Subject: Walking service robot for our visitor sites

Hello,

We run reception and guiding services in office buildings, museums and trade halls. We want a full-size bipedal humanoid robot that greets visitors, walks with them, points the way and hands over a card, a bottle or a parcel. Our sites were built for people, and visitors respond best to something of human form. We expect to take 500 a year.

It should stand between 1.5 and 1.9 m tall and pass an 800 mm doorway with its arms hanging. With its battery it may weigh 85 kg at most. It should walk at 1 m/s on level indoor floors. From the shoulder its fingertips must reach 600 mm. It must hold 4 kg in each hand at arm's length, 8 kg in all, and also pick up a single card. It needs to see people in front of it and on both sides.

One charge must last 1.5 hours of walking. Our charging points are for 48 V packs. Site staff must be able to change the battery without taking off any covers.

The halls are dusty while stands are being built, so we ask for IP5X. Staff will carry a radio stop button: it must cut the power to all movement, while the computers stay on so that we can see what happened. For service we hang the robot from two DIN 580 M8 lifting eyes, with its covers on.

The price has to stay under 60,000 euros a robot at this volume. How and where you make it is up to you. Please tell us plainly where a target can't be met.

Kind regards,
Head of Visitor Services

---

**What the brief asks of the joints**

I budget 69 kg for the robot. With 8 kg in its hands that is 77 kg, or 755 N on one foot in each step. Three cases size the drives: standing on one leg, weight on the toes, and 4 kg at arm's length.

**Legs**

1. **The hip's first two axes lie at 45° and cross.** On one leg about 65 kg hangs from the hip, centred some 125 mm inboard: 65 × 9.81 × 0.125 = 80 N m sideways. With one upright and one level axis, a single drive takes all of it and must be the 137 mm size. At 45° each takes 80 × 0.71 = 57 N m, so two 104 mm drives rated at 60 N m just do at the budgeted weight.

2. **The knee's drive sits at the hip.** On the knee axis, its 2.05 kg of bought parts alone would add 2.05 × 0.355² = 0.26 kg m² to the swinging leg. Instead a 50 mm crank and a steel link work the knee.
   - The link is held to 9 kN. The full 270 N m is there from 14° to 121° of bend; at both ends (-5° and 140°) the lever shrinks to 15 mm, which leaves 135 N m.
   - The link puts 9 × 17.5/28 = 5.6 kN on the inner needle cup, and the ankle's roll torque up to 74/0.028 = 2.6 kN more. The cup's static rating is 15.3 kN.

3. **Two drives in the shank share the ankle.** Their 60 mm cranks pull and push on a heel shaft 58 mm behind the joint. With the foot level they peak together at 2 × 60 × 58/60 = 116 N m, which holds 755 N at 154 mm. The toe ends at 146 mm.

4. **Planetary gears in the legs, strain wave gears in the arms.** The knee turns at 480°/s, or 80 rpm. At 25:1 its motor runs at 2,000 rpm; at 100:1 it would need 8,000. Arms need only 240°/s, so 100:1 suits them. It also lets a 0.5 N m brake hold 50 N m.

**Arms and hands**

5. **Shoulder and elbow.** The load lies 577 mm from the shoulder: 4 × 9.81 × 0.577 = 22.6 N m. With the arm's own weight I estimate 31 to 37 N m, against 40 rated. The elbow sees 12.4 N m from the load and 15 to 17 in all, against 19.

6. **Two linear drives tilt the wrist.** The smallest rotary drive is 60 mm across and the cuff about 70 mm, so two would have to stack along the forearm. Two 18 mm linear drives lie side by side. With the hand straight they give at least 2 × 150 N × 16.5 mm = 5 N m, against 2.9 from the load.

7. **Six actuators stay inside each hand.** One works each finger and two the thumb. A crossed link bends each fingertip along with its knuckle, which saves an actuator per finger. Four fingers share 39 N; at 38 mm that is 0.37 N m each, against 0.5 rated.

**Torso, power and sight**

8. **The battery hangs behind the frame.** Front and rear plates stand 86 mm apart, with computers and power gear between them. The pack is 94 mm deep, so it would not fit there, and staff would have to open the robot. It slides on two rails through the back shell into a socket with floating poles; four screws hold it.

9. **The stop opens a contactor.** The computers' converter is fed ahead of it and stays live.

10. **Air cooling.** The computers give off 105 W. An estimated 9 litres a second through two fans warms by 105/(0.009 × 1.2 × 1,005) = 10 K. The air enters at the open hem.

11. **Sight.** Depth cameras look out of chest and pelvis. Two 190° fisheye cameras stand out of the chest window to cover the sides, and a lidar looks ahead through the visor.

**What 60,000 euros decides**

- All 24 rotary drives come in five sizes, with only two sizes of driver board and cap. The neck would do with a smaller drive, but a sixth size would need its own housings, hub and flange for two drives a robot, so it takes the arm's.
- Most covers are moulded. If a mould costs 12,000 euros and runs three years, that is 12,000/1,500 = 8 euros a robot.
- Many frame pieces serve both left and right.

**How the pieces are made**

- **Frame plates and brackets:** milled aluminium, 7075 for most loaded limb brackets and 6061 for most of the torso frame. This needs no moulds or dies, and the seats for drives and bearings need machining anyway.
- **Drive housings, flanges and hubs:** turned, so their fits are round and coaxial.
- **Knee axles:** case-hardened 16MnCr5, ground, because needles run directly on them.
- **Covers:** PC-ABS, mostly with 2 to 3 mm walls; most rims lean 3.2° where the mould shuts.
- **Visor and windows:** tinted PC from polished moulds.
- **Finger bones:** powder-printed PA12, because their slots and hollows run in several directions. Fan ducts, biceps guards, display holder and trunk clamps are printed too.
- **Soles and finger pads:** die-cut rubber.
- **Bought:** motors, reducers, bearings, brakes, linear drives, battery, computers and sensors.

**Cables**

- Leg cables run outside the drives from plug to plug. Those for knee and ankles are clamped on keel and thigh, with a loop between for the hip's three axes.
- Arm and neck leads pass through the drives' 8 mm core tubes.

**Order of assembly**

1. Build and test each drive on the bench.
2. Fit the hip drives to the pelvis plate.
3. Fill the torso frame, wire the power board while the deck lies open, and set the frame on the pelvis.
4. Hang the thighs, then the shanks with their feet. Fit the ankle rods after the calf covers.
5. Build the arms from the shoulder outward.
6. Close the covers, slide in the battery, and fit neck and head.

For service the helmet lifts off as one after four screws under the chin.

**Check against the brief**

- **Height 1.5 to 1.9 m:** met; 1,690 mm in its stance, 1,695 with straight legs.
- **800 mm doorway:** met; about 600 mm with the arms hanging 7° outward, so that the hands clear the thighs.
- **85 kg:** to be weighed. The budget is 69 kg, but the pieces add up to an estimated 75, and the larger pack and the leg brakes come on top. Even at 75 the hip drives pass their rated torque on one leg with full load, so the controller keeps such stands short, and the ankles' peak holds the load only to 142 mm, just short of the toe end. Both torques must be worked out again with pack and brakes, and the drives made stronger or the robot lighter before release.
- **1 m/s:** to be tested. The standing leg turns at about 73°/s, against 480 available.
- **600 mm reach:** met; about 695 mm to the middle fingertip.
- **4 kg in each hand:** not shown. The estimate leaves the shoulder as little as 3 of its 40 N m, so the arm must be weighed and the sum repeated; if it fails, the arm must lose weight or the drive grow. The grip is to be tested.
- **Picking up a card:** to be tested.
- **Sight ahead and to both sides:** to be tested.
- **1.5 hours:** narrowly missed. The pack has 13 cells in series, 46.8 V on average: 46.8 × 14.4 = 674 Wh at 470 W is 1.43 hours, with nothing in reserve. The pack must grow to 18 Ah, for about 1 kg more: 46.8 × 18 = 842 Wh last 1.8 hours, or 1.5 if the leg brakes and the added weight draw another 91 W. That draw has to be measured before the pack's size is fixed, and the case laid out anew: 52 cells of 4.5 Ah, two end to end across it in four staggered rows, stand about 165 mm high, but between the lower screws' wells and the grip there are only 151.
- **48 V, and battery change with covers on:** the change is met, as all four screws are reached from behind; the robot must hang or be supported first, because its legs hold only under power. Charging isn't shown: 13 cells charge to 54.6 V, and the buyer must say whether the charging points give that, and through which plug.
- **IP5X:** missed. The gears are sealed toward the motors, but the ankles' needle bearings, covers and drive caps have open gaps, and cooling air enters at the hem. Drives, ankle bearings, finger actuators, torso and the electronics in hands, head and pelvis must be sealed at every gap, with filters where the air enters and leaves; the fans have to be sized again for these, and the sealing tested.
- **Radio stop:** missed. It cuts the power to all movement and the computers stay on, but the robot doesn't stop safely. The arms' rotary drives hold by their brakes, but the legs have none, so the robot sinks unless it hangs or is supported. It could fall on a visitor, so every leg drive needs a spring-applied brake, and the stop must leave only the legs powered for a fixed moment, to set both feet down. The buyer, who wants all movement cut, has to agree to that moment. Brake torque, delay and standing on locked legs have to be worked out and tested; the drives get heavier, and longer than the deck and the thigh covers allow, so both must make room.
- **Lifting eyes:** met, given a spreader bar; two M8 sockets, 168 mm apart, open at the top of the shell. Even at 85 kg each eye takes 43, and DIN 580 allows an M8 eye about 100 on a slant. The head between them is 164 mm wide, and slings that rise straight up would graze it. So each robot needs a spreader bar 300 mm wide, which isn't in the model yet: hung 350 mm above the eyes, it holds the slings about 20 mm clear while the head looks ahead.
- **Price:** not costed; bought parts, made pieces and assembly must be priced before release. Shared drives, moulded covers and pieces common to both sides serve it. Moulded finger bones could save a little more.
- **500 a year:** the processes are chosen for it.

Limits left to the controller: the ankle can't use its full pitch and roll together, because the rods would meet the calf cover. With the head turned more than 20°, the nod stops at 20° so that the chin clears the chest. The shoulder's inward roll and the upper arm's inward twist stop short of the torso: in the stance, arm and hand would meet it at 10° and 113°. With the upper arm low and the elbow bent, the twist has to stop sooner.

The model that follows still lacks the larger pack, the seals and filters, the spreader bar, the stronger hip and ankle drives or lower weight, and the leg brakes with their delay. All five hold up its release, the brakes and delay first.

design.py (build123d, millimetres) builds the pieces and their assembly, and ends with product, the parts list, where each made piece names the folder of its shop programs. Its other words: bodies: what moves as one, the first standing still; joins: how the copies of a body hold; joints: a tree, each at 0 in the pose drawn; loops: pins that close a linkage; couples: gears, screws, belts and cables; cables: drawn only; order: each copy with the way it comes from, and how far; show: about six seconds of the product at work; yearly: how many are made in a year; spec: the ratings, loads, sizes and flows of such a product; drives: what moves each axis; tools: tool points with their payload; balances: it walks, flies, swims or balances; tolerances: datums, sizes and fits that matter, by piece. Part 1 of 6:

FILE: design.py
"""Full-size biped service humanoid: 28 body axes and two six-axis hands.

x runs to the robot's left, y backward, z up. Limb pieces are drawn for the left side,
about the axis of the joint that carries them, with the limb hanging.
"""
import math
from collections import defaultdict
from contextlib import contextmanager
from dataclasses import dataclass
from functools import cache, partial

from build123d import *


def both(points):
    """Points and their mirror images about the first coordinate."""
    return [*points, *[(-p[0], *p[1:]) for p in reversed(points) if p[0]]]


# ---- Skeleton
HIP_X, HIP_LEAN = 103, 45  # where the hip's roll and yaw axes cross; roll runs down to the rear, and yaw down to the front
LEG_X, HIP_Y, HIP_Z = 128, -18, 777  # middle of the leg, on the hip's pitch axis
THIGH, SHANK, ANKLE_Z = 355, 351, 76
SHOULDER_X, SPINE_Y, SHOULDER_Z = 198, -11, 1340
UPPER_ARM, FOREARM = 262, 240
TWIST = 124  # from shoulder or elbow to the output face of the twist drive below it
NECK_Z, NOD_Z = 1407, 1530

# ---- Ranges, degrees from standing with the arms hanging. They are the controller's, which also keeps the limbs off each other.
LIMITS = {
    "hip roll": (-40, 40), "hip yaw": (-75, 75), "hip pitch": (-50, 110), "knee": (-5, 140),
    "ankle pitch": (-30, 50), "ankle roll": (-28, 28),
    "shoulder pitch": (-170, 170), "shoulder roll": (-30, 95), "arm twist": (-170, 170), "elbow": (0, 118),
    "forearm twist": (-170, 170), "wrist flexion": (-45, 45), "wrist tilt": (-30, 30),
    "neck yaw": (-45, 45), "neck pitch": (-23, 23),
    "index": (0, 90), "middle": (0, 90), "ring": (0, 90), "little": (0, 90), "thumb swing": (0, 90), "thumb": (0, 55),
}

# ---- The stance as drawn
STANCE = {"hip pitch": 6, "knee": 14, "ankle pitch": 8}
POSE = {
    "left": {**STANCE, "shoulder pitch": 37, "shoulder roll": 7, "arm twist": 9, "elbow": 70, "forearm twist": 0, "wrist flexion": -11, "wrist tilt": 0,
             "index": 2, "middle": 37, "ring": 42, "little": 38, "thumb swing": 3, "thumb": 24},
    "right": {**STANCE, "shoulder pitch": 38, "shoulder roll": 19, "arm twist": 5, "elbow": 71, "forearm twist": 25, "wrist flexion": 13, "wrist tilt": 5,
              "index": 2, "middle": 33, "ring": 31, "little": 28, "thumb swing": 3, "thumb": 24},
}

# ---- Fits and fasteners
PRESS, PIN_PRESS = 0.03, 0.02  # a seat is this much smaller than what is pressed into it; the second for small dowels
SLIP = 0.04  # a spigot, journal or bonded part is this much smaller than its seat
CLOSE, NIP = 0.02, 0.03  # play of crossed-roller rings and of the pilots that centre a motor (H7/h5); what a clamped ring is squeezed by
SHIM, CLAMP_GAP = 0.5, 0.3  # a crossed-roller bearing is up to 0.12 under its width: its outer ring has a selected shim, and its inner ring's clamp stops short
NEEDLE_PLAY, GROUND = 0.025, 0.005  # a drawn cup's bore as fitted is F8, this much over size; its journal is h6, this much under
THRUST_T, END_PLAY, ANKLE_PLAY = 1.5, 0.05, 0.2  # PTFE-faced thrust washers, and the play at each in knee and ankle
PRINTED_PLAY, GLUE_GAP = 0.35, 0.1  # for pins that turn, or are bonded, in printed pieces
KEY_PLAY = 0.16  # beside the lugs and dogs of a bought reducer; screws clamp the first, and the second are bonded
LEAD = 0.4  # lead-in chamfer
# ISO 4762 screws, class 12.9, all with medium threadlocker: pitch, clearance hole, head, counterbore, key
SCREW = {2: (0.4, 2.4, 3.8, 4.2, 1.5), 2.5: (0.45, 2.9, 4.5, 5, 2), 3: (0.5, 3.4, 5.5, 6.2, 2.5), 4: (0.7, 4.5, 7, 7.8, 3),
         5: (0.8, 5.5, 8.5, 9.5, 4), 6: (1, 6.6, 10, 11, 5), 8: (1.25, 9, 13, 14, 6)}
INSERT_D, INSERT_L = 4, 6
WALL, MOULDED_WALL, SEAM, DRAFT = 2.5, 3, 0.5, 2  # covers
LEAN, BOSS_DRAFT, SCRIBE = 3.2, 0.6, 0.15  # of a rim where a mould's halves shut, and of bosses; depth of a shut line across the pull
SKEW = 0.8  # a mould opens this far off square where a flat lug lies along its pull
BEND = 4  # bend radius of a cable, in diameters
POST_D, TUBE_D, WELL_D, TUBE_FLOOR = 8, 10, 6.6, 3  # cover bosses: a post takes an insert, a tube a screw in its well


# ---- Skins: rows of (z, x0, x1, y0, y1, fullness)
def parted(axis, at, rows):
    """A skin for two moulded halves, which part where x or y has this value."""
    return tuple((*row, at, axis == "x") for row in rows)


THIGH_SPLIT, SHANK_SPLIT, HEAD_SPLIT, SHOULDER_SPLIT, HAND_SPLIT = 10, 12, -5, 17, 6
TORSO_SKIN = parted("y", SPINE_Y, (
    (940, -139, 139, -92, 108, 3.3), (1000, -145, 145, -114, 114, 3.2), (1040, -137, 137, -120, 114, 3.4), (1105, -123, 123, -124, 112, 4),
    (1160, -128, 128, -131, 112, 4.1), (1220, -137, 137, -141, 112, 4.1), (1280, -141, 141, -145, 110, 4.1), (1340, -141, 141, -133, 104, 4.1),
    (1380, -139, 139, -115, 92, 3.9), (1400, -129, 129, -104, 82, 3.4), (1414, -106, 106, -90, 72, 2.9), (1428, -56, 56, -64, 46, 2.2)))
HEAD_SKIN = parted("y", HEAD_SPLIT, (
    (1450, -49, 49, -139, 40, 3.1), (1470, -63, 63, -148, 56, 3.2), (1500, -75, 75, -154, 66, 3.2), (1540, -81, 81, -157, 72, 3.2), (1590, -82, 82, -156, 73, 3.2), (1630, -78, 78, -147, 69, 3.1),
    (1660, -69, 69, -128, 58, 2.9), (1678, -54, 54, -103, 41, 2.7), (1687, -34, 34, -76, 22, 2.5), (1690, -13, 13, -44, 4, 2.2)))
THIGH_SKIN = parted("y", THIGH_SPLIT, (
    (-378, -48, 46, -52, 42, 3.9), (-345, -50, 49, -58, 46, 3.9), (-280, -55, 60, -66, 56, 3.6), (-160, -59, 75, -80, 72, 3.4), (-117, -64, 80, -85, 80, 3.5),
    (-77, -82, 84, -89, 85, 3.8), (-40, -95, 87, -91, 87, 4.2), (5, -99, 87, -90, 87, 4.4), (45, -95, 84, -82, 81, 4.3),
    (72, -88, 78, -66, 66, 4), (86, -76, 68, -46, 48, 3.6), (93, -50, 36, -20, 28, 3.2)))
GUARD_SKIN = parted("x", -56, (
    (-122, -65, 0, -50, 50, 2.6), (-100, -76, 0, -60, 60, 2.6), (-70, -89, 0, -70, 70, 2.7), (-35, -99, 0, -77, 77, 2.8), (0, -102, 0, -79, 79, 2.8), (40, -99, 0, -76, 76, 2.8)))
SHANK_SKIN = parted("y", SHANK_SPLIT, (
    (-330, -30, 30, -26, 30, 3.6), (-295, -35, 35, -34, 42, 3.8), (-217, -40, 40, -49, 67, 3.9), (-124, -48, 48, -61, 74, 3.6),
    (-70, -51, 51, -65, 66, 3.3), (-30, -49.5, 49.5, -64, 52, 3.4), (24, -43, 43, -63, 38, 4.3)))
KNEE_SKIN = parted("y", -10, (
    (-28, -36, 36, -41, 20, 3.4), (-4, -37, 37, -52, 20, 3.6), (25, -38, 38, -55, 20, 3.6), (55, -39, 39, -56, 20, 3.8), (84, -38, 38, -54, 20, 3.8)))
SHOE_SKIN = ((-61, -53, 53, -146, 104, 4.2, 0.16), (-50, -52, 52, -144, 103, 4.2, 0.16), (-40, -48.5, 48.5, -134, 101.5, 4.2, 0.14), (-31, -44.5, 44.5, -108, 100, 4.2, 0.11),
             (-24, -41, 41, -74, 98, 4.2, 0.08), (-18, -36, 36, -42, 95, 4.2, 0.05))
SHOULDER_SKIN = parted("y", SHOULDER_SPLIT, (
    (-130, -47.5, 47.5, -50, 49, 3.9), (-108, -47.5, 47.5, -50, 49, 3.9), (-97, -48, 50.5, -52.5, 50.5, 3.8), (-84, -48.5, 56, -58, 54, 3.7), (-58, -49, 58, -60, 56, 3.6), (-20, -50, 57, -59, 57, 3.6),
    (15, -49, 52, -56, 56, 3.6), (39, -43, 42, -49, 52, 3.5), (51, -32, 28, -37, 44, 3.2), (57, -14, 9, -10, 30, 2.8)))
UPPER_ARM_SKIN = parted("x", 0, (
    (-184, -44, 47, -43, 43, 4.6), (-138, -46, 49, -45, 45, 4.6), (-80, -47, 48, -47, 47, 4.1), (-40, -47, 47, -49, 49, 3.8), (6, -47, 47, -51, 50, 3.7)))
ELBOW_SKIN = parted("x", 0, ((-94, -45, 45, -45.5, 45.5, 2.7), (-60, -46.5, 45.5, -45.5, 46.5, 3), (-22, -45, 42, -42.5, 44.5, 3.3)))
ELBOW_CAP_SKIN = parted("y", 0, (
    (-58, -38, 45, -20, 47, 2.7), (-42, -38, 45, -20, 48, 2.7), (-25, -37, 45, -20, 50.5, 2.6), (-5, -36, 44, -20, 51, 2.5), (10, -35, 43, -20, 47, 2.4), (21, -35, 43, -20, 40, 2.4),
    (30, -35, 43, -20, 30, 2.4), (38, -34, 42, -20, 14, 2.4)))
FOREARM_SKIN = parted("x", 0, (
    (-108, -35, 35, -37.5, 37.5, 3.6), (-80, -37, 38, -39.5, 39.5, 3.6), (-45, -40, 41, -41.5, 41.5, 3.3), (0, -44.5, 44.5, -45, 45, 2.7), (42, -45, 45, -45.5, 45.5, 2.7)))
HAND_ROWS = ((-114, -17, 23, -47, 47), (-92, -23, 25, -47.5, 47.5), (-74, -28, 26, -47.5, 47.5), (-56, -29, 26.5, -47, 47), (-40, -28, 26, -45.5, 45.5), (-17, -19, 22, -27, 27))
HAND_SKIN = parted("x", HAND_SPLIT, [(*row, n) for row, n in zip(HAND_ROWS, (3.6, 3.4, 3.3, 3.4, 3.7, 2.5))])
PALM_SKIN = parted("x", HAND_SPLIT, [(*row, n) for row, n in zip(HAND_ROWS, (3.6, 3.2, 2.7, 2.5, 2.5, 2.2))])

# ---- Rotary drives; z = 0 is the mounting face and the output looks toward +z


@dataclass(frozen=True)
class Drive:
    name: str
    outer: float  # housing diameter
    plate: float  # thickness of the link that the housing is screwed to
    bearing: tuple  # crossed-roller bearing: bore, outside, width
    lip: float  # its front face
    spigot: float  # centres the housing in its link
    pilot: float  # centres the next link on the flange
    front: float  # mounting face to the motor housing
    end: float  # mounting face to the motor's rear
    gear: tuple  # ring gear or flexspline: bore, outside
    stator: tuple  # bore, outside
    rotor: tuple
    mount: tuple  # bolt circle, screw, length
    output: tuple  # bolt circle, screw, count, depth of thread
    dowel: tuple  # clocks housing and flange to their links: diameter, length in the housing, radius on the flange
    case: tuple  # bolt circle, screw, length
    board: float
    gearing: str
    ratio: int
    rated: float  # N m
    peak: float
    speed: float  # degrees a second
    amps: int  # peak phase current
    lead: float  # a phase lead in PTFE: 2.6 across holds 2.5 mm2, 1.8 holds 1 mm2, 1.5 holds 0.75 mm2
    grams: tuple  # bearing, the reducer's three parts, stator, rotor

    nested = property(lambda self: self.gearing == "planetary")  # the gears lie inside the rotor
    bolted = property(lambda self: self.bearing[1] == self.outer)  # the bearing's rings have holes, and the outer one is the mounting face
    bed = property(lambda self: self.gear[1] + 3 if self.bolted else self.bearing[1])  # bore of the front housing
    race = property(lambda self: (self.bearing[0] + self.bearing[1]) / 2)
    back = property(lambda self: self.lip - self.bearing[2])  # rear face of the output bearing
    face = property(lambda self: self.plate + 1)  # output face
    room = property(lambda self: self.stator[1])  # bore of the motor housing
    rim = property(lambda self: self.room + 3)  # of a ring gear's flange, which centres both housings
    joint = property(lambda self: -self.front + SPLINE_T * (not self.nested))  # rear face of the front housing
    waist = property(lambda self: self.outer if self.outer < self.room + 18 else self.room + 6)  # the motor housing behind its screws
    wall = property(lambda self: -self.end - 5)  # inside of the rear wall
    seat = property(lambda self: self.wall - 10)  # where the driver board lies
    notch = property(lambda self: 26 if self.board > 60 else 22)  # in the cap, for the plugs
    plug = property(lambda self: Vector(0, 6 - self.board / 2, self.seat - BOARD_T - (4 if self.board > 60 else 3)))
    cap = property(lambda self: "Large" if self.board > 60 else "Small")
    ring = property(lambda self: "Shoulder {}" if "Shoulder" in self.name else f"Output {{}} {self.bearing[0]}")  # names its bearing and flange


# Static load ratings of the bearings, and what the drives' peaks ask of them (Fr + 2 M / pitch circle):
#   70 x 100 x 13: 27.7 kN, knee link 14.3; 50 x 80 x 13: 20.9 kN, hip 11.1; 50 x 66 x 8: 7.2 kN, shoulder 2.9; 35 x 60 x 10: 9.1 kN, ankle rod 2.2;
#   20 x 60 x 8, a full complement of 4 mm rollers: 6.8 kN, the elbow's peak 3.1, and the shoulder's on a straight arm 3.5.
# The strain wave gears are size 20 in the shoulder and size 17 elsewhere, both 100:1.
THIGH_DRIVE = Drive("Thigh drive", outer=137, plate=8, bearing=(70, 100, 13), lip=3, spigot=106, pilot=30, front=12, end=36, gear=(79, 86), stator=(100, 121), rotor=(94, 99.4),
                    mount=(118, 5, 12), output=(60, 6, 8, 12), dowel=(5, 7, 20.5), case=(129, 3, 14), board=88,
                    gearing="planetary", ratio=25, rated=90, peak=270, speed=480, amps=60, lead=2.6, grams=(350, (420, 620, 19), 520, 120))
HIP_DRIVE = Drive("Hip drive", outer=104, plate=7, bearing=(50, 80, 13), lip=-2, spigot=72, pilot=22, front=17, end=45.5, gear=(59, 66), stator=(75, 89), rotor=(70, 74.4),
                  mount=(92, 4, 10), output=(40, 6, 6, 12), dowel=(4, 6, 20), case=(96.5, 2.5, 20), board=88,
                  gearing="planetary", ratio=22, rated=60, peak=200, speed=660, amps=45, lead=2.6, grams=(270, (280, 390, 22), 310, 90))
ANKLE_DRIVE = Drive("Ankle drive", outer=81, plate=5, bearing=(35, 60, 10), lip=1.5, spigot=64, pilot=14, front=10.5, end=35, gear=(41.5, 46), stator=(55, 66), rotor=(50.4, 54.4),
                    mount=(73.5, 3, 8), output=(27, 4, 6, 10), dowel=(3, 5, 13.5), case=(73.5, 2.5, 12), board=56,
                    gearing="planetary", ratio=20, rated=20, peak=60, speed=500, amps=18, lead=1.8, grams=(130, (140, 150, 22), 155, 50))
ARM_DRIVE = Drive("Arm drive", outer=60, plate=5, bearing=(20, 60, 8), lip=1.5, spigot=45, pilot=14, front=23, end=45, gear=(41.8, 43), stator=(27, 46), rotor=(17, 26.2),
                  mount=(53, 3, 8), output=(27, 4, 6, 8), dowel=(3, 4.5, 13.5), case=(53, 2.5, 25), board=56,
                  gearing="strain wave", ratio=100, rated=19, peak=61, speed=240, amps=10, lead=1.5, grams=(130, (95, 70, 45), 95, 32))
SHOULDER_DRIVE = Drive("Shoulder drive", outer=80, plate=8, bearing=(50, 66, 8), lip=-2, spigot=63, pilot=14, front=23, end=45, gear=(49.6, 51), stator=(35, 60), rotor=(17, 34.2),
                       mount=(73, 3, 12), output=(30, 5, 6, 6.5), dowel=(3, 5, 15), case=(73, 2.5, 25), board=56,
                       gearing="strain wave", ratio=100, rated=40, peak=82, speed=240, amps=12, lead=1.5, grams=(85, (210, 90, 65), 165, 65))
DRIVE_SIZES = (THIGH_DRIVE, HIP_DRIVE, ANKLE_DRIVE, ARM_DRIVE, SHOULDER_DRIVE)
CLOCK = {"hip roll": 240, "hip yaw": 300, "hip pitch": 120, "knee": 180, "inner": 0, "outer": 180, "shoulder roll": 120, "arm twist": 60, "forearm twist": 120, "neck yaw": 240}  # how each drive's plugs are turned
LIP_T, SPIGOT_L, PILOT_L, MOUNT_COUNT = 3.5, 2, 2.5, 6
LOOSE = 0.12  # play of the thin spigot that centres a cap, and of a spigot over 100, whose seat is milled and not bored
HUB_D, HUB_BEARING, SUN_D = 17, (17, 26, 5), 13  # the rotor runs in a 6803
SHAFT_SEAL, CORE_SEAL = (17, 23, 3), (10, 14, 3)  # lip seals: they keep the gears' grease from motor, brake and encoders
CORE_TUBE = (8, 10, 54)  # bore, outside, length: turns with the output, for its encoder and for cables
SEAL_LEAD = (0.4, 1.2)  # the cone on which the core seal's lip slides onto it: depth, length
RIB_PITCH, RIB_GAP, SCREW_LAND = 4, 2, 9  # cooling ribs
BOARD_T, BOARD_RIM, CAP_DEPTH, CAP_HOLE, CAP_SCREWS = 1.6, 6, 8, 12.5, (120, 215, 335)
OUTPUT_RING, ROTOR_RING = (14, 0.5, 3), (28, 2.2, 3.6)  # the encoders' magnets: diameter; from and to how far above the board
ROTOR_RING_HUB, ROTOR_RING_RECESS, SENSOR_RADII = 21, (22, 3.1), (8.9, 14.5)  # the recess: diameter, floor above the board; each sensor lies just outside its ring
BRIDGES, PHASE_PADS = (58, 0, -58), {"Large": (32, 3.5, 2.4), "Small": (19.7, 3, 1.4)}  # the motor's leads on the board: radius, degrees beside its bridge, hole
CHANNEL, LEAD_PORTS, LEAD_HOLE = (8.6, 3.6), {"Large": (33.8, 7.9), "Small": (18.9, 6.1)}, 3.2  # a lead's way in the rear wall: width, depth; its port's radius and size; its hole past a brake
WAVE_Z, SPLINE_T, RING_T, BRAKE = -17, 6, 4, (46, 7)  # front of the wave generator; flanges of circular spline and ring gear; the brake's size
LUG_W, LUGS = 7.5, (45, 165, 285)  # three lugs key the reducer's ring to the front housing
DOG_W, DOG_L = 5, 2  # two dogs key a reducer's input to the rotor
BUSH_L, BUSH_PROUD = 17, 7  # lines the flange and the next link where a cable leaves the core tube; how far it stands out

# ---- Hip, about the crossing of roll and yaw: y along the roll axis, z along the yaw axis
HIP_PLATE, ROLL_FACE, YAW_FACE, ROLL_HALF = 9, -67, -56, 34
PITCH_AT = (LEG_X - HIP_X, -6, -140)
PITCH_SEAT = Pos(PITCH_AT) * Rot(HIP_LEAN, 0, 0)
PELVIS = Pos(0, HIP_Y, HIP_Z) * Rot(-HIP_LEAN, 0, 0) * Pos(0, -PITCH_AT[1], -PITCH_AT[2])  # those axes, in the middle of the robot
ROLL_MOUNT = Plane((0, ROLL_FACE - HIP_DRIVE.face, 0), x_dir=(1, 0, 0), z_dir=(0, 1, 0))
YAW_MOUNT = Plane((0, 0, YAW_FACE + HIP_DRIVE.face), x_dir=(1, 0, 0), z_dir=(0, 0, -1))
ROLL_RIB = (8, -20, 73)  # under the bracket's neck: depth, where it begins, the room that it leaves the yoke
ROLL_SADDLE, ROLL_CHEEK = (-41, -24), (26.5, -6, 10.2)  # fills the bracket's corner round the yaw drive: where it begins, top; its cheeks beside the screws: inside, top, corner
YOKE_D, YOKE_RIB = 61, (14, 54)  # ribs between the yaw screws: reach from the middle, room for the thigh
YOKE_SLOTS, YOKE_CORNER = ((-25.4, -9.2), (9.2, 25.4)), 3.2  # where the screws' heads lie, from y to y
# The pelvis plate lies square to the roll axis; the brace stands on its underside, between the rear drums.
PELVIS_T, PELVIS_EDGE, PELVIS_SLOT = 14, (48, 62, 8), (25, -12, 34, 24)  # its upper corners: x, z, radius; for the trunks: x, from z, to z, width
PELVIS_FACE, RIB_X, RIB_T, RIB_FRONT, RIB_REAR = ROLL_FACE - 1, 44, 12, 24, 90  # the ribs to the deck: from y to y, in the product's coordinates
RIB_SCREWS, KEEL_SCREWS = ((48, 72), (18, 52)), ((-25, 60), (-15, 45))  # through the deck, at y; through the plate, at z
BRACE_Z, BRACE_T, BRACE_SCREWS = -51, 12, both([(23, -45)])
BRACE = both([(31, PELVIS_FACE), (31, 0, 20), (47, 36, 30), (60, 54, 3), (46, 54, 6), (24, 10, 10)])
BRACE_WINDOW, BRACE_POCKET = (-15, 15, PELVIS_FACE - 9, -36, 6.5), (-22, 22, -26, -2, 6.5)

# ---- Thigh, about the hip's pitch axis
THIGH_HALF, THIGH_PLATE, THIGH_BACK, KNEE_R = 20, 10, 26, 28
PITCH_MOUNT = Plane((PITCH_AT[0] - THIGH_HALF - THIGH_DRIVE.face, *PITCH_AT[1:]), x_dir=(0, 1, 0), z_dir=(1, 0, 0))
KNEE_MOUNT = Plane((THIGH_HALF, 0, 0), x_dir=(0, 1, 0), z_dir=(-1, 0, 0))
KNEE_BEARING, CUP_FLOOR, CUP_PRESS = (25, 32, 12), 1, 0.04  # their seats are R6, as light metal asks
KNEE_WASHER, KNEE_RACE = (26, 44), (25, 42, 1)  # they take the thrust and close the cups: the PTFE-faced washer, and the hardened one that it runs on
# The link is a strut. The knee has its peak torque from 14 to 121 degrees; nearer the ends the controller holds the link to 9 kN.
KNEE_LEVER, KNEE_LEVER_ANGLE, KNEE_PIN_D, KNEE_PIN_L, KNEE_LINK_X = 50, -67.5, 16, 58, (-7.5, 0.5)
KNEE_PIN_FOOT, KNEE_PIN_SCREW, KNEE_EYE = 18, (6, 12), 14  # the pin's pressed end; the screw at its other end; radius of the link's eye round it
CRANK_PIN, CRANK_EYE, RUNNING = (20, 16, 24), 15, 0.025  # journal, pressed foot, head; radius of the eyes round it; a pin in a wrapped bush is f7, this much under size
CRANK_PIN_SEAT, CRANK_PIN_HEAD, CRANK_PIN_SCREW = 2.5, 1.6, (8, 12, 8.3)  # depth of the foot's seat; the head's thickness; the screw and how deep it is sunk
KNEE_STRUT = (15, 11, -95, -288)  # the link's width; its thick middle: thickness, from, to
CLIP_Z = (-215, -280)  # cable clips, between and below the windows
WEB_Y, WEB_Z, WEB_SCREWS, WEB_POSTS = (-38, -8), (-76, -292), (-92, -150, -215, -272), (-170, -250)
WEB_DOWELS, WEB_DOWEL, WEB_DOWEL_POSITION = (-81, -261), (5, 32), 0.03  # they bring the two plates' knee bearings into line
THIGH_WINDOWS = ((-112, -135), (-172, -196), (-234, -256))
BACK_SCREWS, GUARD_SCREWS = ((15, -95), (-15, -135)), ((-6, -82), (14, -82))
THIGH_WALL, KNEE_GUARD_Z = 2.8, -284
THIGH_EDGE = ((45, 130), (45, 7, 50), (-30, -85, 30), (-130, -87))  # the V that leaves the drums bare
THIGH_BACK_EDGE = ((45, 130), (45, -38, 30), (12, -86, 30), (-130, -87))  # deeper, for the hip's rear drum
TRIM_SEAM = ((54, 110), (54, 20, 30), (44, -8))
THIGH_SEAM = ((120, 2), (72, 0, 25), (-20, -119, 30), (-120, -122))
KNEE_NOTCH = ((-130, -303.5), (-53, -308, 10), (-24, -367, 12), (20, -369.5), (20, -400), (-130, -400))
KNEE_HOLLOW = ((0, -275), (17, -273), (25, -230, 100), (52, -182, 60), (120, -108), (120, -400), (0, -400))
GUARD_SIDE = ((-50, 28, 7), (-62, -28, 90), (-38, -104, 5), (38, -108, 5), (62, -28, 90), (50, 28, 7))  # the shield on the thigh's inner side
GUARD_PANEL = ((-30, 50), (-40, -28, 90), (-14, -92, 8), (14, -92, 8), (40, -28, 90), (30, 50))  # its raised middle
GUARD_NOTCH = ((-49, -60), (-42, -107, 5), (THIGH_SPLIT, -111), (42, -109, 5), (49, -60))

# ---- Shank, about the knee
SHANK_HALF, SHANK_PLATE, SHANK_RECESS = 22, 8, 3
ANKLE_DRIVES = {"inner": (-1, 14, -124), "outer": (1, 14, -217)}  # side of the output, y, z
ANKLE_RODS = {"inner": 230, "outer": 140}
ROD_POCKET = (38, 7, 12)  # a row in each flat side: length of rod for each, width, from one's end to the next
ANKLE_CRANK, CRANK_T, HEEL_Y, HEEL_HALF, HEEL_SHAFT_D = 60, 6, 58, 31, 10
BALL_D, BALL_W, RACE = 13, 12, (17, 5)  # spherical bearing of the rods
PLUG_WAY = {"inner": 38, "outer": 46}  # in each plate, from the axis of the other's drive
SHIN_BARS, BAR = ((-20, -66), (46, -170.5)), 14
FORK_TOP, FORK_HALF, FORK_SCREWS, FORK_POST = -266, 14, (-273, -290), -282
FORK_DOWELS, FORK_DOWEL = both([(8, -281.5)]), (5, 14, 7)  # they carry the fork's load; diameter, length, depth in the fork
BAR_DOWEL_AT, BAR_DOWEL = (-4.3, 4.3), (3, 8, 4.5)  # from a bar's middle; in the upper bar they bring the plates' knee bores into line
AXLE_D, AXLE_FLANGE, AXLE_CIRCLE = 28, (43, 3.5), 35
WASHER_X = THIGH_HALF + KNEE_RACE[2] + END_PLAY + THRUST_T  # floor of the knee washer's recess
AXLE_STEPS = [x - SHANK_HALF - SHANK_PLATE for x in (WASHER_X + 0.15, THIGH_HALF - KNEE_BEARING[2] + CUP_FLOOR + 0.7)]  # from its flange to its shoulder and its end
SHANK_FOOT = -323
SHIN_SEAMS = (((-90, 7), (-51.5, 7, 10), (-14, -32, 80), (20, -64.5)), ((-90, -317), (20, -317)))  # round its rims
SHIN_TOP = ((-90, 15), (-49, 12.5, 14), (-10, -28, 80), (20, -56.5))
CALF_TOP = ((0, -56), (34, -60, 20), (78, -152))  # the thigh comes down on it at full bend
# Openings in the flanks, side view: round the lower drive, from the seam forward and backward
DRIVE_NOTCH = ((SHANK_SPLIT + 1, -176), (-14, -190, 26), (-14, -246, 30), (SHANK_SPLIT + 1, -274))
CALF_LIP = both([(29, -140, 24), (42, -92)])  # rear view; it blunts the top edge
CALF_NOTCH = ((SHANK_SPLIT - 1, -176), (24, -204, 40), (24, -244, 40), (SHANK_SPLIT - 1, -274))
OUTER_WINDOW, INNER_WINDOW = (27, 80, -274, -165, 8), (-80, -30, -204, -50, 8)  # for the cranks, rear view
CALF_FLANK = 39  # on the inner side it wraps the crank's hub to here

# ---- Ankle and foot, about the cross
EAR_IN, EAR_T, EAR_R, NEEDLE, ARCH = 14, 8, 13.5, (8, 12, 8), 32
YOKE_WIDE, YOKE_SHOULDER, HEAD_ROOM = 30, (22, 30, 8), 14.5  # half the fork's width at its ears; their shoulders: from, to, radius; the journals' heads lie sunk
TOE_BOSS = (13, 23, 29, 20)  # round the front journal: radius, from and to how far forward, half its foot
JOURNAL, JOURNAL_HEAD, ANKLE_WASHER = (13, 6, 6), EAR_IN + EAR_T + 0.2, (8, 18)  # shoulder's length, thread, its length; where its head begins; thrust washer
FOOT_TOP, FOOT_HALF, FOOT_T, SOLE_T = -58, 11, 8, 10
FOOT_OUTLINE, ARCH_Y, ARCH_L = both([(46, -146, 37), (55, -68, 200), (43, 15, 200), (49.5, 104, 27)]), 15, 48  # the sole is drawn in at the arch
FOOT_SCREWS, SHOE_SCREWS = ((0, -19), (0, 18), (0, 58)), ((0, -108), (22, 84), (-22, 84))
SHOE_MOUTH, SHOE_TOPLINE = (-31, 31, -46, 73, 12), ((-52, 0), (-42, -28, 8), (22, -28, 60), (76, -14), (76, 0))  # from above; from the side
INSTEP = ((-30, -46), (-37, -112, 24), (37, -112, 24), (30, -46))  # the raised vamp

# ---- Torso frame, in the product's coordinates
BASE_Z, FRAME_T, DECK_REAR = 997, 8, 92
DECK_NOTCH = (70, -4, 38)  # for the roll drives' caps: from x outward, from y to y
FRAME_GAP, TOP_Z = 43, 1398  # half the room between front and rear plate; their top edge
DECK_Z, FRONT_Y, REAR_Y = BASE_Z + FRAME_T, SPINE_Y - FRAME_GAP, SPINE_Y + FRAME_GAP
FRAME_OUTLINE = both([(104, DECK_Z), (104, 1268, 20), (128, 1294, 6), (128, 1383, 6), (72, TOP_Z)])
FRAME_WINDOWS = [*both([(84, 1030, 1064, 24), (84, 1114, 1140, 24), (84, 1300, 1350, 36)]), (0, 1322, 1350, 44)]  # x, from z, to z, width
DECK_SCREWS = {-1: (-90, -40, 40, 90), 1: (-64, -30, 30, 64)}  # into front and rear plate
KEEL_HALF, KEEL_FRONT, KEEL_LOW, KEEL_WINDOWS = 8, -37, 884, (((20, 972), 34), ((-14, 938), 24))
SHOULDER_FACE, SHOULDER_T, SHOULDER_SCREWS = 128, 10, (1305, 1375)
NECK_HALF, NECK_SCREWS = 56, 46
HOIST, HOIST_EAR, HOIST_WELL = both([(84, SPINE_Y)]), 15, 22  # for two M8 lifting eyes, which are screwed in to hang the robot up
HOIST_SOCKET = (20, 24, 26, 3, 15)  # diameter, height over the neck plate's underside; its head: diameter, thickness; depth of thread
FAN_X, FAN_Z, FAN, FAN_SCREWS = 96, 1195, (60, 15, 50), (1168, 1222)  # size, depth, hole pitch; both draw from the open hem
DUCT, DUCT_WALL = (-47, 33, 1142, 1244), 2  # a fan blows into it, and all the vent's holes lead out of it: y from the spine, z
BATTERY, BATTERY_Z, RAIL = (160, 94, 228), 1042, (60, 12, 18, 4)  # width, depth, height; rail x, width, height below the pack and in its groove
BATTERY_SCREWS, BATTERY_LUG, PLUG_Z = both([(40, BATTERY_Z + BATTERY[2] + 9)]), 9, BATTERY_Z + 10
BATTERY_WELLS = both([(62, BATTERY_Z + 20)])  # two more screws, beside the plug
POLES, POLE, NOSE = both([(10, PLUG_Z)]), (6, 10), (20, 12, 14, 1.5)  # the plug's pins: diameter, length; its nose: half the centres' distance, height, depth in the socket, chamfer
POWER_BOARD, POWER_HOLES, STANDOFF = (176, 80), both([(0, -35), (66, -35), (66, 35), (0, 35)]), 8
FRONT_BOSSES, PILLAR, BACK_WELLS = both([(74, 1164), (84, 1262), (42, 1345)]), 45, both([(96, 1094), (96, 1272), (52, 1378)])
SHRINK_HOLE = 3.9  # for M3 in the back shell, whose shrinkage scatters
BOSS_Y = FRONT_Y - FRAME_T - PILLAR
# Bought boxes: article, size, middle of the face that is screwed on, which way the box stands from it, screws, grams
BOXES = {
    "Motion computer": ("16-core motion computer, 12 V 45 W, with heat sink and fan", (124, 42, 106), (0, FRONT_Y, 1122), 1, both([(54, -45), (54, 45)]), 820),
    "Perception computer": ("64 GB AI computer, 12 V 60 W, with heat sink and fan", (110, 48, 110), (0, FRONT_Y, 1240), 1, both([(47, -47), (47, 47)]), 1150),
    "Contactor": ("contactor 48 V 100 A, 48 V coil, with 60 A main fuse, 15 A tap fuse and precharge", (70, 36, 44), (-38, REAR_Y, 1090), -1, both([(28, 0)]), 260),
    "Converter": ("DC converter 48 V to 12 V 20 A, with a fuse for each output", (100, 30, 44), (0, REAR_Y, 1180), -1, both([(43, 0)]), 330),
    "Brake chopper": ("brake chopper 56 V 28 A, with its resistor of 2 ohm for 2 kJ", (100, 30, 36), (0, REAR_Y, 1135), -1, both([(43, 0)]), 240),
    "Router": ("5G router with radio stop receiver, 12 V 8 W", (96, 26, 70), (0, REAR_Y, 1250), -1, both([(41, 0)]), 280),
    "Battery socket": ("blind-mate battery socket, two floating poles of 100 A", (112, 27, 18), (0, REAR_Y, PLUG_Z), -1, both([(50, 0)]), 70),
    "Inertial unit": ("inertial measuring unit, 12 V 1 W", (46, 24, 40), (42, REAR_Y, 1090), -1, both([(17, 0)]), 60),
    "Speaker": ("speaker box 4 ohm 10 W", (80, 30, 44), (0, FRONT_Y - FRAME_T, 1040), -1, both([(34, 0)]), 140),
    "Microphone array": ("microphone array, 4 capsules, USB 5 V", (80, 20, 14), (0, FRONT_Y - FRAME_T, 1366), -1, both([(33, 0)]), 25),
    "Chest camera": ("depth camera 90 x 25 x 25, USB 5 V 3 W", (90, 25, 25), (0, FRONT_Y - FRAME_T, 1389), -1, both([(22.5, 0)]), 72),
}
TERMINALS, TERMINAL = {"battery": (22, 1100), "contactor": (4, 1100), "tap": (13, 1079)}, (10, 3, 5, 10)  # on the contactor's flank: y, z; diameter, height, thread, its depth
TERMINAL_X = BOXES["Contactor"][2][0] - BOXES["Contactor"][1][0] / 2 - TERMINAL[1]
FISHEYE_AT, PEG = (57, 1389), (2, 5)  # a peg keeps a small camera or a clamp from turning on its screw: hole, distance from the screw
FISHEYE = (18, 22, 14, 48, 4)  # body: width, length; lens: diameter, its rim, its dome, which stands out of the chest window

# ---- Torso covers
HEM_Z, SKIRT_Z, SKIRT_Y, SHOULDER_DISC = 1010, 1000, -42, 80
SKIRT = both([(92, 950.5, 12), (172, 1026), (172, 1500)])
CHEST_WINDOW, PELVIS_WINDOW = (58, 1390, 27), (36, 899, 18)  # half the centres' distance, z, height
LENS_RINGS = ((-24, 0, 24), 10, 0.8, 0.5)  # round a depth camera's three lenses, in its window: x, diameter, width, depth
MICROPHONE_HOLES = both([(10, 1380), (30, 1380)])
BELLY_INSETS = {"Middle": [(-30, 1001, 7), (30, 1001, 7), (30, 1038, 7), (-30, 1038, 7)], "Sided": [(36, 1002, 6), (68, 1010, 9), (68, 1040, 7), (36, 1038, 6)]}
BELLY_RIM, BELLY_FLOOR = 6, -102
VENT_Y, VENT_Z, VENT_PITCH, VENT_COLUMNS = -20, (1150, 1236), 7.8, 4
ARMHOLE_SEAM = ((-15, 1394), (-70, 1394, 36), (-70, 1268, 36), (-15, 1268))
PELVIS_TOP, PELVIS_LOW, PELVIS_STRUT, PELVIS_TAB = 949.5, 880, (932, 1.6), ((0, -32), (0, -24))
PELVIS_RIM = ((-130, PELVIS_TOP + 2), (-56, PELVIS_TOP - 2), (-56, 928), (-40, 905), (-40, 850), (-130, 850))  # its wings stop short of the roll drives

# ---- Arm brackets
ARM_PLATE, RING_D, CROSS_FACE = 7, 66, -31  # CROSS_FACE: output face of a drive that lies across the limb
ARM_WELLS, SHOULDER_WELLS = both([(12, -43)]), both([(17, -44.5)])  # cover screws that pass between two drives
ROLL_ARM_MOUNT = Plane((0, -CROSS_FACE - SHOULDER_DRIVE.face, 0), x_dir=(-1, 0, 0), z_dir=(0, 1, 0))
ABOUT = Rot(0, 0, 180)  # the upper arm bracket's backbone lies behind
YOKE_T, YOKE_RING, YOKE_NECK = 11, 82, (18, 8.2)  # shoulder bracket: thickness of its disc, its ring, half its neck and its fillets
BACKBONE, CHEEK = (29, 11), (30.6, 36, -72, 27)  # upper arm bracket: half width and thickness; its gussets: inside, outside, top, rear
CHEEK_WINDOW = (14.5, 6.3)  # at a gusset's foot, where the drive is widest: half its straight, and its radius, which the corner inside has too
TWIST_MOUNT = Plane((0, 0, ARM_DRIVE.face - TWIST), x_dir=(1, 0, 0), z_dir=(0, 0, -1))
ELBOW_Z, WRIST_Z = TWIST - UPPER_ARM, TWIST - FOREARM
ELBOW_MOUNT = Plane((CROSS_FACE + ARM_DRIVE.face, 0, ELBOW_Z), x_dir=(0, 1, 0), z_dir=(-1, 0, 0))
ELBOW_LEG, UPPER_WELLS = (-30, -20), both([(11, -28)])
FOREARM_LEG, FOREARM_FLANGE, FOREARM_WELLS, WRIST_SCREWS = (-26, -20), 6, (-34, -62), both([(6, -84)])

# ---- Arm covers
CUFF_Z, BAND_TOP, BAND_END, RIM = -103, -42, -88, 6  # RIM: from an edge to the seam that runs round it
GUARD_BOSS = ((2, 16), -20, 9)  # in the hollow of the elbow: x of its two wells, z, height
ELBOW_CAP, CAP_RIM = (-20, 60, BAND_TOP - 11, 60, 8), 21  # rear view; where its rim lies
SHOULDER_SEAM, SHOULDER_HOLES = ((-47, 20), (-47, -88, 24), (0, -112, 40), (20, -104)), ((-12, -84), (6, -82))  # round the panel under the arm
ARMPIT = ((-37, 120), (-37, 20), (-42, -8, 40), (-42, -52, 20), (-28, -71, 12), (SHOULDER_SPLIT, -74), (32, -72, 8), (42, -52, 20), (42, -8, 40), (37, 20), (37, 120))  # toward the torso: side view,
ARMPIT_FRONT, NECK_SLOT = ((-100, -100), (-22, -100), (-22, 38, 6), (-9, 44), (-9, 130), (-100, 130)), (34, 31, 18)  # and front view; the bracket's neck passes behind when the arm is raised: y, x, z
UPPER_SIDE = ((-70, -0.4), (-70, -44), (-37, -44, 14), (-27, -100, 30), (-27, ELBOW_Z - 33, 28), (16, ELBOW_Z - 33, 26), (33, ELBOW_Z - 6, 40), (41, ELBOW_Z + 30, 8), (58, ELBOW_Z + 36), (58, -0.4))
UPPER_INNER_SIDE = (*UPPER_SIDE[:3], (-29, ELBOW_Z + 52, 10), (0, ELBOW_Z + 40, 14), (28, ELBOW_Z + 33, 20), (41, ELBOW_Z + 30, 8), *UPPER_SIDE[-2:])  # it leaves the elbow's drive bare
BAND_SIDE = ((-70, BAND_END), (70, BAND_END), (70, BAND_TOP), (19, BAND_TOP, 3), (14, -34, 6), (-22, -34, 14), (-70, -74))

# ---- Wrist: two linear drives tilt the hand on a cross
WRIST_LEVER, WRIST_HALF, WRIST_BALL, WRIST_LUG_Z = 20, 12, (8, 9), -16  # ball: diameter, width
WRIST_EAR, WRIST_PIN, WRIST_SHAFT_D = (7, 12, 6), (4, 10), 7  # ear: inside, outside, radius
PUSHER = (18, 66, 6)  # case diameter, eye to the case's end, rod diameter
WRIST_RELIEF = (1.5, 5)  # in both flanks of fork and yoke, for flexion and tilt at once: depth, corner
WRIST_FORK_RELIEF, WRIST_YOKE_RELIEF = (-1, WRIST_Z + 12), (13, -7)  # where each ends: x, z
WRIST_FORK_SLOPE = (-2, -87)  # room for the drives' cases: from x, down to z

# ---- Hand, about the wrist: the palm looks toward -x, the thumb toward -y
PALM_X, PALM_T, YOKE_HALF, YOKE_END = -8, 3, 6, -40
YOKE_SCREWS, YOKE_DOWELS, YOKE_DOWEL = both([(3, -30.5)]), ((0, -24), (0, -37)), (3, 8)  # the dowels carry the wrist's torque into the palm
FINGERS = {"index": (-31.5, -108, -3), "middle": (-10.5, -111, -1), "ring": (10.5, -109, 1), "little": (31.5, -104, 3)}  # y and z of the knuckle, splay
# A finger is drawn about its knuckle: it points to -z and curls toward -x
FINGER_W, BASE_W, BASE_FLOOR, BASE_SCREWS, TONGUE_W = 15, 19, (-11, -8), (22, 44), 8
PHALANX, TIP, THUMB_PHALANX, THUMB_TIP, THUMB_FAT = 38, 44, 23, 25, 1.5  # the thumb is this much stouter
LINK_R, LINK_ANGLES, LINK_T = 6.5, (138, 42), 1.5  # the crossed link's pins about knuckle and middle joint
LEVER_R, LEVER_ANGLE, SERVO_PIN, SERVO = 8.5, 42, (7, 62), (12, 44)  # actuator: its pin on the finger and in the base; case size and length
FINGER_PIN = 2.5

# ---- Bores of H7, which are reamed or bored
SEATS = {AXLE_D, KNEE_PIN_D, KNEE_PIN_D + 2, KNEE_PIN_FOOT, HOIST_SOCKET[0], CRANK_PIN[0] + 2, CRANK_PIN[1], HEEL_SHAFT_D, WRIST_SHAFT_D, *(size for d in DRIVE_SIZES for size in (d.spigot, d.pilot))}
THUMB_AXIS, THUMB_HUB, THUMB_LEAN = (-22, -21), (-50.5, -39.5), 34
THUMB_PIVOT_AT, THUMB_PIVOT, THUMB_ANCHOR = (-22, -35), (8, 76), (-9, 79)  # the base joint, from the swing axis: y, z; the same and the link's pin, from the middle joint: x, z
THUMB_HUB_W, THUMB_LINK_Y = 12, 9.8
SWING_SERVO, SWING_SCREWS = (6.5, 28, 3.5), ((-21, -60), (-21, -74))  # half width, height, foot
HAND_WALL, CUFF_EDGE, PALM_END, BACK_END = 2, -21, -81, -106
KNUCKLE_EDGE = both([(70, PALM_END), (70, BACK_END), (43, BACK_END), (41.5, -94, 3), (22, -95, 10), (18, -100, 6)])  # the white block under the fingers' roots
KNUCKLE_SCREWS, THUMB_ROOM = both([(21, -88)]), ((-70, -28.5), (-12, -28.5, 5), (-12, -90), (-70, -90))
HAND_POSTS, LEAD_WINDOW, LEAD_WINDOW_D = both([(22, -30)]), (11.5, -34), 8.5
HAND_BOARD, HAND_BOARD_AT, HAND_BOARD_HOLES = (40, 24), (-17, 13, -57), both([(16, 0)])

# ---- Neck, about its yaw axis at the drive's output face
NECK_BASE, NECK_BASE_D, COLLAR_D, COLLAR_TOP = 9, 100, 134, 24
CHEEK_X, CHEEK_T, CHEEK_FOOT, CHEEK_SCREWS, NOD = 21, 9, (-42, 44), (-30, 28), NOD_Z - NECK_Z
FORK_FOOT, FORK_SWEEP = 112, ((54, COLLAR_TOP - 2), (35, 35, 34), (CHEEK_X + CHEEK_T, 64, 60))  # the cheeks sweep out into a round foot: its diameter; front view
CHEEK_OPENING = ((-26, 29, 9), (26, 29, 11), (26, 88, 12), (-24, 88, 9))
NOD_MOUNT = Plane((CHEEK_X + CHEEK_T - ARM_DRIVE.plate, 0, NOD), x_dir=(0, 1, 0), z_dir=(1, 0, 0))

# ---- Head, in the product's coordinates
CARRIER_X, SHELF_Z, SHELF_T, SHELF = CHEEK_X + CHEEK_T + 1, 1527, 5, (48, -128, -56)
LIDAR, LIDAR_Y, LIDAR_SCREWS = (65, 60), -96, both([(18, -24), (18, 24)])
HEAD_LUG, SHORT_INSERT = (39.3, -78, -53, 4.2), 4  # inner edge, front, rear, thickness
HEAD_LUGS, HOLDER_SCREWS, HOLDER_FOOT = both([(43, -61), (43, -72)]), both([(30, -102)]), 4
DISPLAY, DISPLAY_AT, EYE_Z = (105, 67, 6), (-120, 1585), 1632  # 4.3 inch, 94 x 56 active
HEAD_RIM = ((-200, 1454.5), (-112, 1459.5, 60), (110, 1556))
VISOR_EDGE = ((-200, 1476), (-132, 1472, 22), (-100, 1528, 150), (-66, 1576, 120), (-54, 1620, 22), (-69, 1645, 2), (12, 1651, 60), (130, 1725))
VISOR_PULL, LEDGE = 46, (5, 4.5)  # the visor leaves its core upward and forward; the ledge that it is bonded on: width, depth

# ---- Cables
# Fine-stranded PTFE cores, loose in a braid sleeve with their CAN pair:
LEG_TRUNK, SHANK_TRUNK, ARM_TRUNK = 7.5, 5, 4  # 2 x 4 mm2 for 30 A; 2 x 1.5 mm2 for 15 A; 2 x 1 mm2 for 10 A
FEED = 4  # 2 x 1 mm2 for 10 A: to the converter, and from it to each computer

DATA, WRIST_LEAD, WIRE = 3, 2.2, 1.2  # 0.25 and 0.14 mm2 for 2 A; signals, fans and fingers
SUPPLY, TAP = 6.5, 3.6  # one core of 10 mm2; one of 2.5 mm2, for 15 A
# What passes a drive's core tube, side by side: x, y and diameter of each lead
GRIPS = {"Lead grip": ((0, 0, ARM_TRUNK),), "Neck lead grip": ((0, -1.5, ARM_TRUNK), (0, 2, DATA)),
         "Wrist lead grip": ((0, -1.2, DATA), (1.15, 1.25, WRIST_LEAD), (-1.15, 1.25, WRIST_LEAD))}
# Twin clamps hold the trunks of knee and ankles at both ends of their loop. They run along a clamp's x, and its screw lies between them.
CLAMP, CLAMP_LANES, CLAMP_SQUEEZE = (10, 28, 20, 8), {"knee": (7.6, LEG_TRUNK), "ankles": (-6.4, SHANK_TRUNK)}, 0.2  # length, width, saddle, cap; y and diameter
KEEL_CLAMP_Z, THIGH_CLAMP_AT, THIGH_CLAMP_SLOPE = 962, (20, -111), 50
TIE = (8, 11, 8.2)  # tie mount below the knee: width; the cable's place above its screw, and off its face
# Sockets and screw terminals on the power board, from its middle; limbs as on the left side. Those of the legs look down through the deck, as do their fuses.
SOCKETS = {"minus": (79, 24), "contactor": (-10, 11), "tap": (-68, 20), "converter": (-81, -2), "chopper": (67, -3), "hips": (28, 21), "knee": (28, 7), "ankles": (28, -7),
           "arm": (72, -22), "neck": (0, -20), "bus": (-28, -33), "stop": (26, -33), "coil": (-62, 7)}
LEG_BRANCHES = ("hips", "knee", "ankles")
HAND_SOCKETS = dict(zip(("thumb swing", "thumb", "index", "middle", "ring", "little"), [(u, v) for v in (-7.5, 7.5) for u in (-8.5, 0, 8.5)]))
HAND_INLET = (16, -7.2)


# ---------------------------------------------------------------- the list of pieces
ALU, HARD_ALU, STEEL, NYLON, BLEND = "aluminium 6061-T6", "aluminium 7075-T6", "alloy steel 42CrMo4", "PA12", "PC-ABS"  # the steel comes quenched and tempered
CASE_STEEL, CLEAR = "case-hardening steel 16MnCr5", "PC"
WHITE, BLACK, GLOSS, GRAPHITE, ANODISED = "#e6e6e6 paint", "#1b1b1c plastic", "#050506 plastic", "#2c2c2e plastic", "#171718 anodised aluminium"
SHAPES, PIECES = {}, {}


def enter(name, maker, *args, **entry):
    """Lists a piece; a name with "Sided" is a left and a right one."""
    if "Sided" in name:
        enter(name.replace("Sided", "Left"), maker, *args, **entry)
        enter(name.replace("Sided", "Right"), lambda: opposite(SHAPES[name.replace("Sided", "Left")]()), **entry)
        return
    SHAPES[name] = cache(lambda: maker(*args))
    PIECES[name] = entry if "bought" in entry else {"folder": name.lower().replace(" ", "_"), **entry}


def made(name, material, finish):
    return lambda maker: enter(name, maker, material=material, finish=finish) or maker


def bought(name, article, **entry):
    return lambda maker: enter(name, maker, bought=article, **entry) or maker


def threads(points, way, m, depth, male=False):
    return [{"male": male, "d": m, "pitch": SCREW[m][0], "from": list(Vector(p)), "to": list(Vector(p) + way * depth)} for p in points]


# ---------------------------------------------------------------- sketching and feature helpers
X, Y, Z = Vector(1, 0, 0), Vector(0, 1, 0), Vector(0, 0, 1)


def side_plane(x):
    """Sketch plane with coordinates (y, z), looking along +x."""
    return Plane.YZ.offset(x)


def front_plane(y):
    """Sketch plane with coordinates (x, z), whose normal points forward."""
    return Plane.XZ.offset(-y)


def top_plane(z):
    return Plane.XY.offset(z)


def shifted(plane, *by):
    return Plane(plane.origin + Vector(*by), x_dir=plane.x_dir, z_dir=plane.z_dir)


def polar(radius, degrees, centre=(0, 0)):
    return (centre[0] + radius * math.cos(math.radians(degrees)), centre[1] + radius * math.sin(math.radians(degrees)))


def circle_of(d, count, start=0, centre=(0, 0)):
    return [polar(d / 2, start + 360 * k / count, centre) for k in range(count)]


def outline(plane, corners):
    """A face through corners (u, v) or (u, v, corner radius)."""
    points, turns = [Vector(*c[:2]) for c in corners], []
    for k, c in enumerate(corners):
        p, r = points[k], c[2] if len(c) > 2 else 0
        a, b = (points[k - 1] - p).normalized(), (points[(k + 1) % len(points)] - p).normalized()
        half = math.acos(max(-1, min(1, a.dot(b)))) / 2
        turns.append((p + a * (r / math.tan(half)), p + (a + b).normalized() * (r / math.sin(half) - r), p + b * (r / math.tan(half))) if r else (p,))
    edges = [Edge.make_three_point_arc(*t) for t in turns if len(t) == 3]
    edges += [Edge.make_line(a[-1], b[0]) for a, b in zip(turns, turns[1:] + turns[:1]) if (a[-1] - b[0]).length > 1e-6]
    return Face(Wire(edges)).moved(plane.location)


def belt(plane, wheels):
    """The face inside a belt that runs anticlockwise round wheels (u, v, radius); a negative radius is a hollow, 0 a corner."""
    runs = []
    for a, b in zip(wheels, wheels[1:] + wheels[:1]):
        normal = math.degrees(math.atan2(b[1] - a[1], b[0] - a[0]) - math.acos((a[2] - b[2]) / math.dist(a[:2], b[:2])))
        runs.append((polar(a[2], normal, a), polar(b[2], normal, b), normal))
    edges = [Edge.make_line(p, q) for p, q, _ in runs]
    for wheel, before, after in zip(wheels, runs[-1:] + runs[:-1], runs):
        wrap = (after[2] - before[2]) % 360 - 360 * (wheel[2] < 0)
        if math.dist(before[1], after[0]) > 1e-6:
            edges.append(Edge.make_three_point_arc(before[1], polar(wheel[2], before[2] + wrap / 2, wheel), after[0]))
    return Face(Wire(edges)).moved(plane.location)


def rectangle(plane, u0, u1, v0, v1, radius=0):
    return outline(plane, [(u0, v0, radius), (u1, v0, radius), (u1, v1, radius), (u0, v1, radius)])


def disc(plane, d, centre=(0, 0)):
    return Face(Wire.make_circle(d / 2)).moved(plane.location * Pos(*centre))


def slot(plane, a, b, width):
    return belt(plane, [(*a, width / 2), (*b, width / 2)])


def half_section(corners):
    """The section of a turned piece through corners (diameter, z) or (diameter, z, chamfer)."""
    points, cut = [Vector(c[0] / 2, 0, c[1]) for c in corners], []
    for k, c in enumerate(corners):
        near = (points[k - 1], points[(k + 1) % len(points)])
        cut += [points[k] + (n - points[k]).normalized() * c[2] for n in near] if len(c) > 2 else [points[k]]
    return Face(Wire.make_polygon(cut))


def ring_section(bore, outer, z0, z1, chamfer=0):
    edge = (chamfer,) if chamfer else ()
    return half_section([(bore, z0), (outer, z0, *edge), (outer, z1, *edge), (bore, z1)])


def pad(face, way, length, mode=Mode.ADD):
    extrude(face, amount=length, dir=way, mode=mode)


def pocket(face, way, length):
    pad(face, way, length, Mode.SUBTRACT)


def rods(points, way, d, length):
    return [Solid.make_cylinder(d / 2, length, Plane(p, z_dir=way)) for p in points]


def on(plane, points):
    return [plane.from_local_coords(p) for p in points]


def bore(points, way, d, depth):
    """Plain holes from points, along way."""
    add(rods(points, way, d, depth), mode=Mode.SUBTRACT)


def seat(point, way, d, depth, lead=True):
    """A bore that something fits into along way, with its lead-in."""
    bore([point], way, d, depth)
    if lead:
        add(Solid.make_cone(d / 2 + LEAD, d / 2, LEAD, Plane(point, z_dir=way)), mode=Mode.SUBTRACT)


def clearance_holes(points, way, m, depth, sunk=0):
    bore(points, way, SCREW[m][1], depth)
    if sunk:
        bore(points, way, SCREW[m][3], sunk)


def tapped_holes(points, way, m, depth, through=False):
    """Threads at their major diameter; under a blind one the tap drill runs on for two pitches."""
    bore(points, way, m, depth)
    if not through:
        bore(points, way, m - SCREW[m][0], depth + 2 * SCREW[m][0])


def dowel_holes(points, way, d, depth, through=False):
    """Reamed; under a blind one the drill runs on."""
    bore(points, way, d, depth)
    if not through:
        bore(points, way, round(d) - 0.2, depth + 1.4)


def opposite(piece):
    """The right-hand piece of a left-hand one."""
    with BuildPart() as part:
        add(piece)
        mirror(about=Plane.YZ, mode=Mode.REPLACE)
    return part.part


# ---------------------------------------------------------------- sculpted skins
def section(z, x0, x1, y0, y1, n, waist=0):
    """A closed outline at height z. n: 2 an ellipse, 3 full, 5 nearly square. waist: the share by which a shoe is drawn in at its arch."""
    count = 48 if waist else 24
    turns = [2 * math.pi * (k + 0.5) / count for k in range(count)]
    reach = [(abs(math.cos(t)) ** n + abs(math.sin(t)) ** n) ** (-1 / n) for t in turns]
    points = [Vector((x0 + x1 + (x1 - x0) * r * math.cos(t)) / 2, (y0 + y1 + (y1 - y0) * r * math.sin(t)) / 2, z) for t, r in zip(turns, reach)]
    points = [Vector(p.X * (1 - waist * math.exp(-((p.Y - ARCH_Y) / ARCH_L) ** 2)), p.Y, z) for p in points]
    start = count // 4
    return Wire([Edge.make_spline(points[start:] + points[:start], periodic=True, parameters=list(range(count + 1)))])


def even(rows, count):
    """Rows at even steps, on curves that pass through the given ones and never overshoot them."""
    steps = [math.hypot(b[0] - a[0], max(abs(v - u) for u, v in zip(a[1:5], b[1:5]))) for a, b in zip(rows, rows[1:])]
    rates = [[(v - u) / h for u, v in zip(a, b)] for a, b, h in zip(rows, rows[1:], steps)]
    slopes = [rates[0], *([2 * p * q / (p + q) if p * q > 0 else 0 for p, q in zip(a, b)] for a, b in zip(rates, rates[1:])), rates[-1]]
    out = []
    for i in range(count):
        s, k = i * sum(steps) / (count - 1), 0
        while k < len(steps) - 1 and s > steps[k]:
            s, k = s - steps[k], k + 1
        t, h = s / steps[k], steps[k]
        out.append([(1 + 2 * t) * (1 - t) ** 2 * a + t * (1 - t) ** 2 * h * p + t * t * (3 - 2 * t) * b + t * t * (t - 1) * h * q
                    for a, b, p, q in zip(rows[k], rows[k + 1], slopes[k], slopes[k + 1])])
    return out


def drafted_section(z, x0, x1, y0, y1, n, parting, on_x=False, count=12):
    """The same for two moulded halves: widest on the parting line, with draft both ways."""
    if on_x > 0.5:
        return drafted_section(z, y0, y1, -x1, -x0, n, -parting).rotate(Axis.Z, 90)
    a, lean, halves = (x1 - x0) / 2, math.tan(math.radians(DRAFT)), []
    for s, b in ((1, y1 - parting), (-1, parting - y0)):
        turns = [math.pi * k / count for k in range(count + 1)]
        unit = [(math.cos(t) * r, math.sin(t) * r) for t in turns for r in [(abs(math.cos(t)) ** n + abs(math.sin(t)) ** n) ** (-1 / n)]]
        points = [Vector((x0 + x1) / 2 + s * u * (a - lean * b * v), parting + s * b * v, z) for u, v in unit]
        pace = (points[1] - points[0]).length
        halves.append(Edge.make_spline(points, tangents=[Vector(-s * lean, s) * pace, Vector(-s * lean, -s) * pace], parameters=list(range(count + 1)), scale=False))
    return Wire(halves)


@cache
def skin(rows, inset=0.0):
    """A smooth solid through rising rows (z, x0, x1, y0, y1, n and a waist or a parting), or what lies inset below its surface."""
    fine, laid = even(rows, 2 * len(rows) + 1), []
    for k, row in enumerate(fine):
        a, b = fine[max(k - 1, 0)], fine[min(k + 1, len(fine) - 1)]
        leans = [math.atan2((b[i] - a[i]) * (1 if i % 2 else -1), b[0] - a[0]) for i in range(1, 5)]
        mean = sum(leans) / 4
        drop = inset * math.sin(mean)
        sides = [row[i] + (1 if i % 2 else -1) * (inset - drop * math.sin(t)) / max(math.cos(t), 0.12) for i, t in zip(range(1, 5), leans)]
        laid.append((drafted_section if len(row) == 8 else section)(row[0] - drop, *sides, *row[5:]))
    return Solid.make_loft(laid)


def prism(face, way, reach=400):
    """A face swept both ways, right through a skin."""
    return Solid.extrude(face.moved(Pos(-way * reach)), way * 2 * reach)


def drafted(face, way, length):
    """A face swept along way, narrowing by the draft."""
    return Solid.extrude_taper(face if face.normal_at().dot(way) > 0 else -face, way * length, DRAFT)


def groove(rows, band, depth=0.8):
    """A shut line, where a thin band crosses the skin."""
    add(band.cut(skin(rows, depth)), mode=Mode.SUBTRACT)


def band(plane, corners, width=1.0):
    """A thin strip along an open line of corners, for a groove."""
    points, sides = [Vector(*c[:2]) for c in corners], ([], [])
    for k, p in enumerate(points):
        a = (p - points[k - 1] if k else points[1] - p).normalized()
        b = (points[k + 1] - p).normalized() if k + 1 < len(points) else a
        across = (a + b).cross(Z) * (width / 2 / (1 + a.dot(b)))
        for side, q in zip(sides, (p + across, p - across)):
            side.append((q.X, q.Y, *corners[k][2:]))
    return outline(plane, sides[0] + sides[1][::-1])


def grown(corners, by):
    """An outline's corners, moved outward."""
    points = [Vector(*c[:2]) for c in corners]
    sense, out = math.copysign(by, sum(a.cross(b).Z for a, b in zip(points, points[1:] + points[:1])) * by), []
    for k, p in enumerate(points):
        a, b = (p - points[k - 1]).normalized(), (points[(k + 1) % len(points)] - p).normalized()
        q = p + (a + b).cross(Z) * (sense / (1 + a.dot(b)))
        out.append((q.X, q.Y, *corners[k][2:]))
    return out


def leaning(plane, corners, way, before, beyond, lean=LEAN):
    """An outline swept along way, from before its plane to beyond it; it widens by lean."""
    ends = [outline(shifted(plane, way * reach), grown(corners, reach * math.tan(math.radians(lean)))) for reach in (-before, beyond)]
    return Solid.make_loft([end.outer_wire() for end in ends], ruled=True)


def oblong(u0, u1, v0, v1, radius=0):
    return [(u0, v0, radius), (u1, v0, radius), (u1, v1, radius), (u0, v1, radius)]


def side_prism(corners, x0=-150, x1=150):
    """An outline in the side view, swept from x0 to x1."""
    return Solid.extrude(outline(side_plane(x0), corners), X * (x1 - x0))


def cone(point, way, d, length, draft=BOSS_DRAFT):
    return Solid.make_cone(d / 2, d / 2 + length * math.tan(math.radians(draft)), length, Plane(Vector(point), z_dir=way))
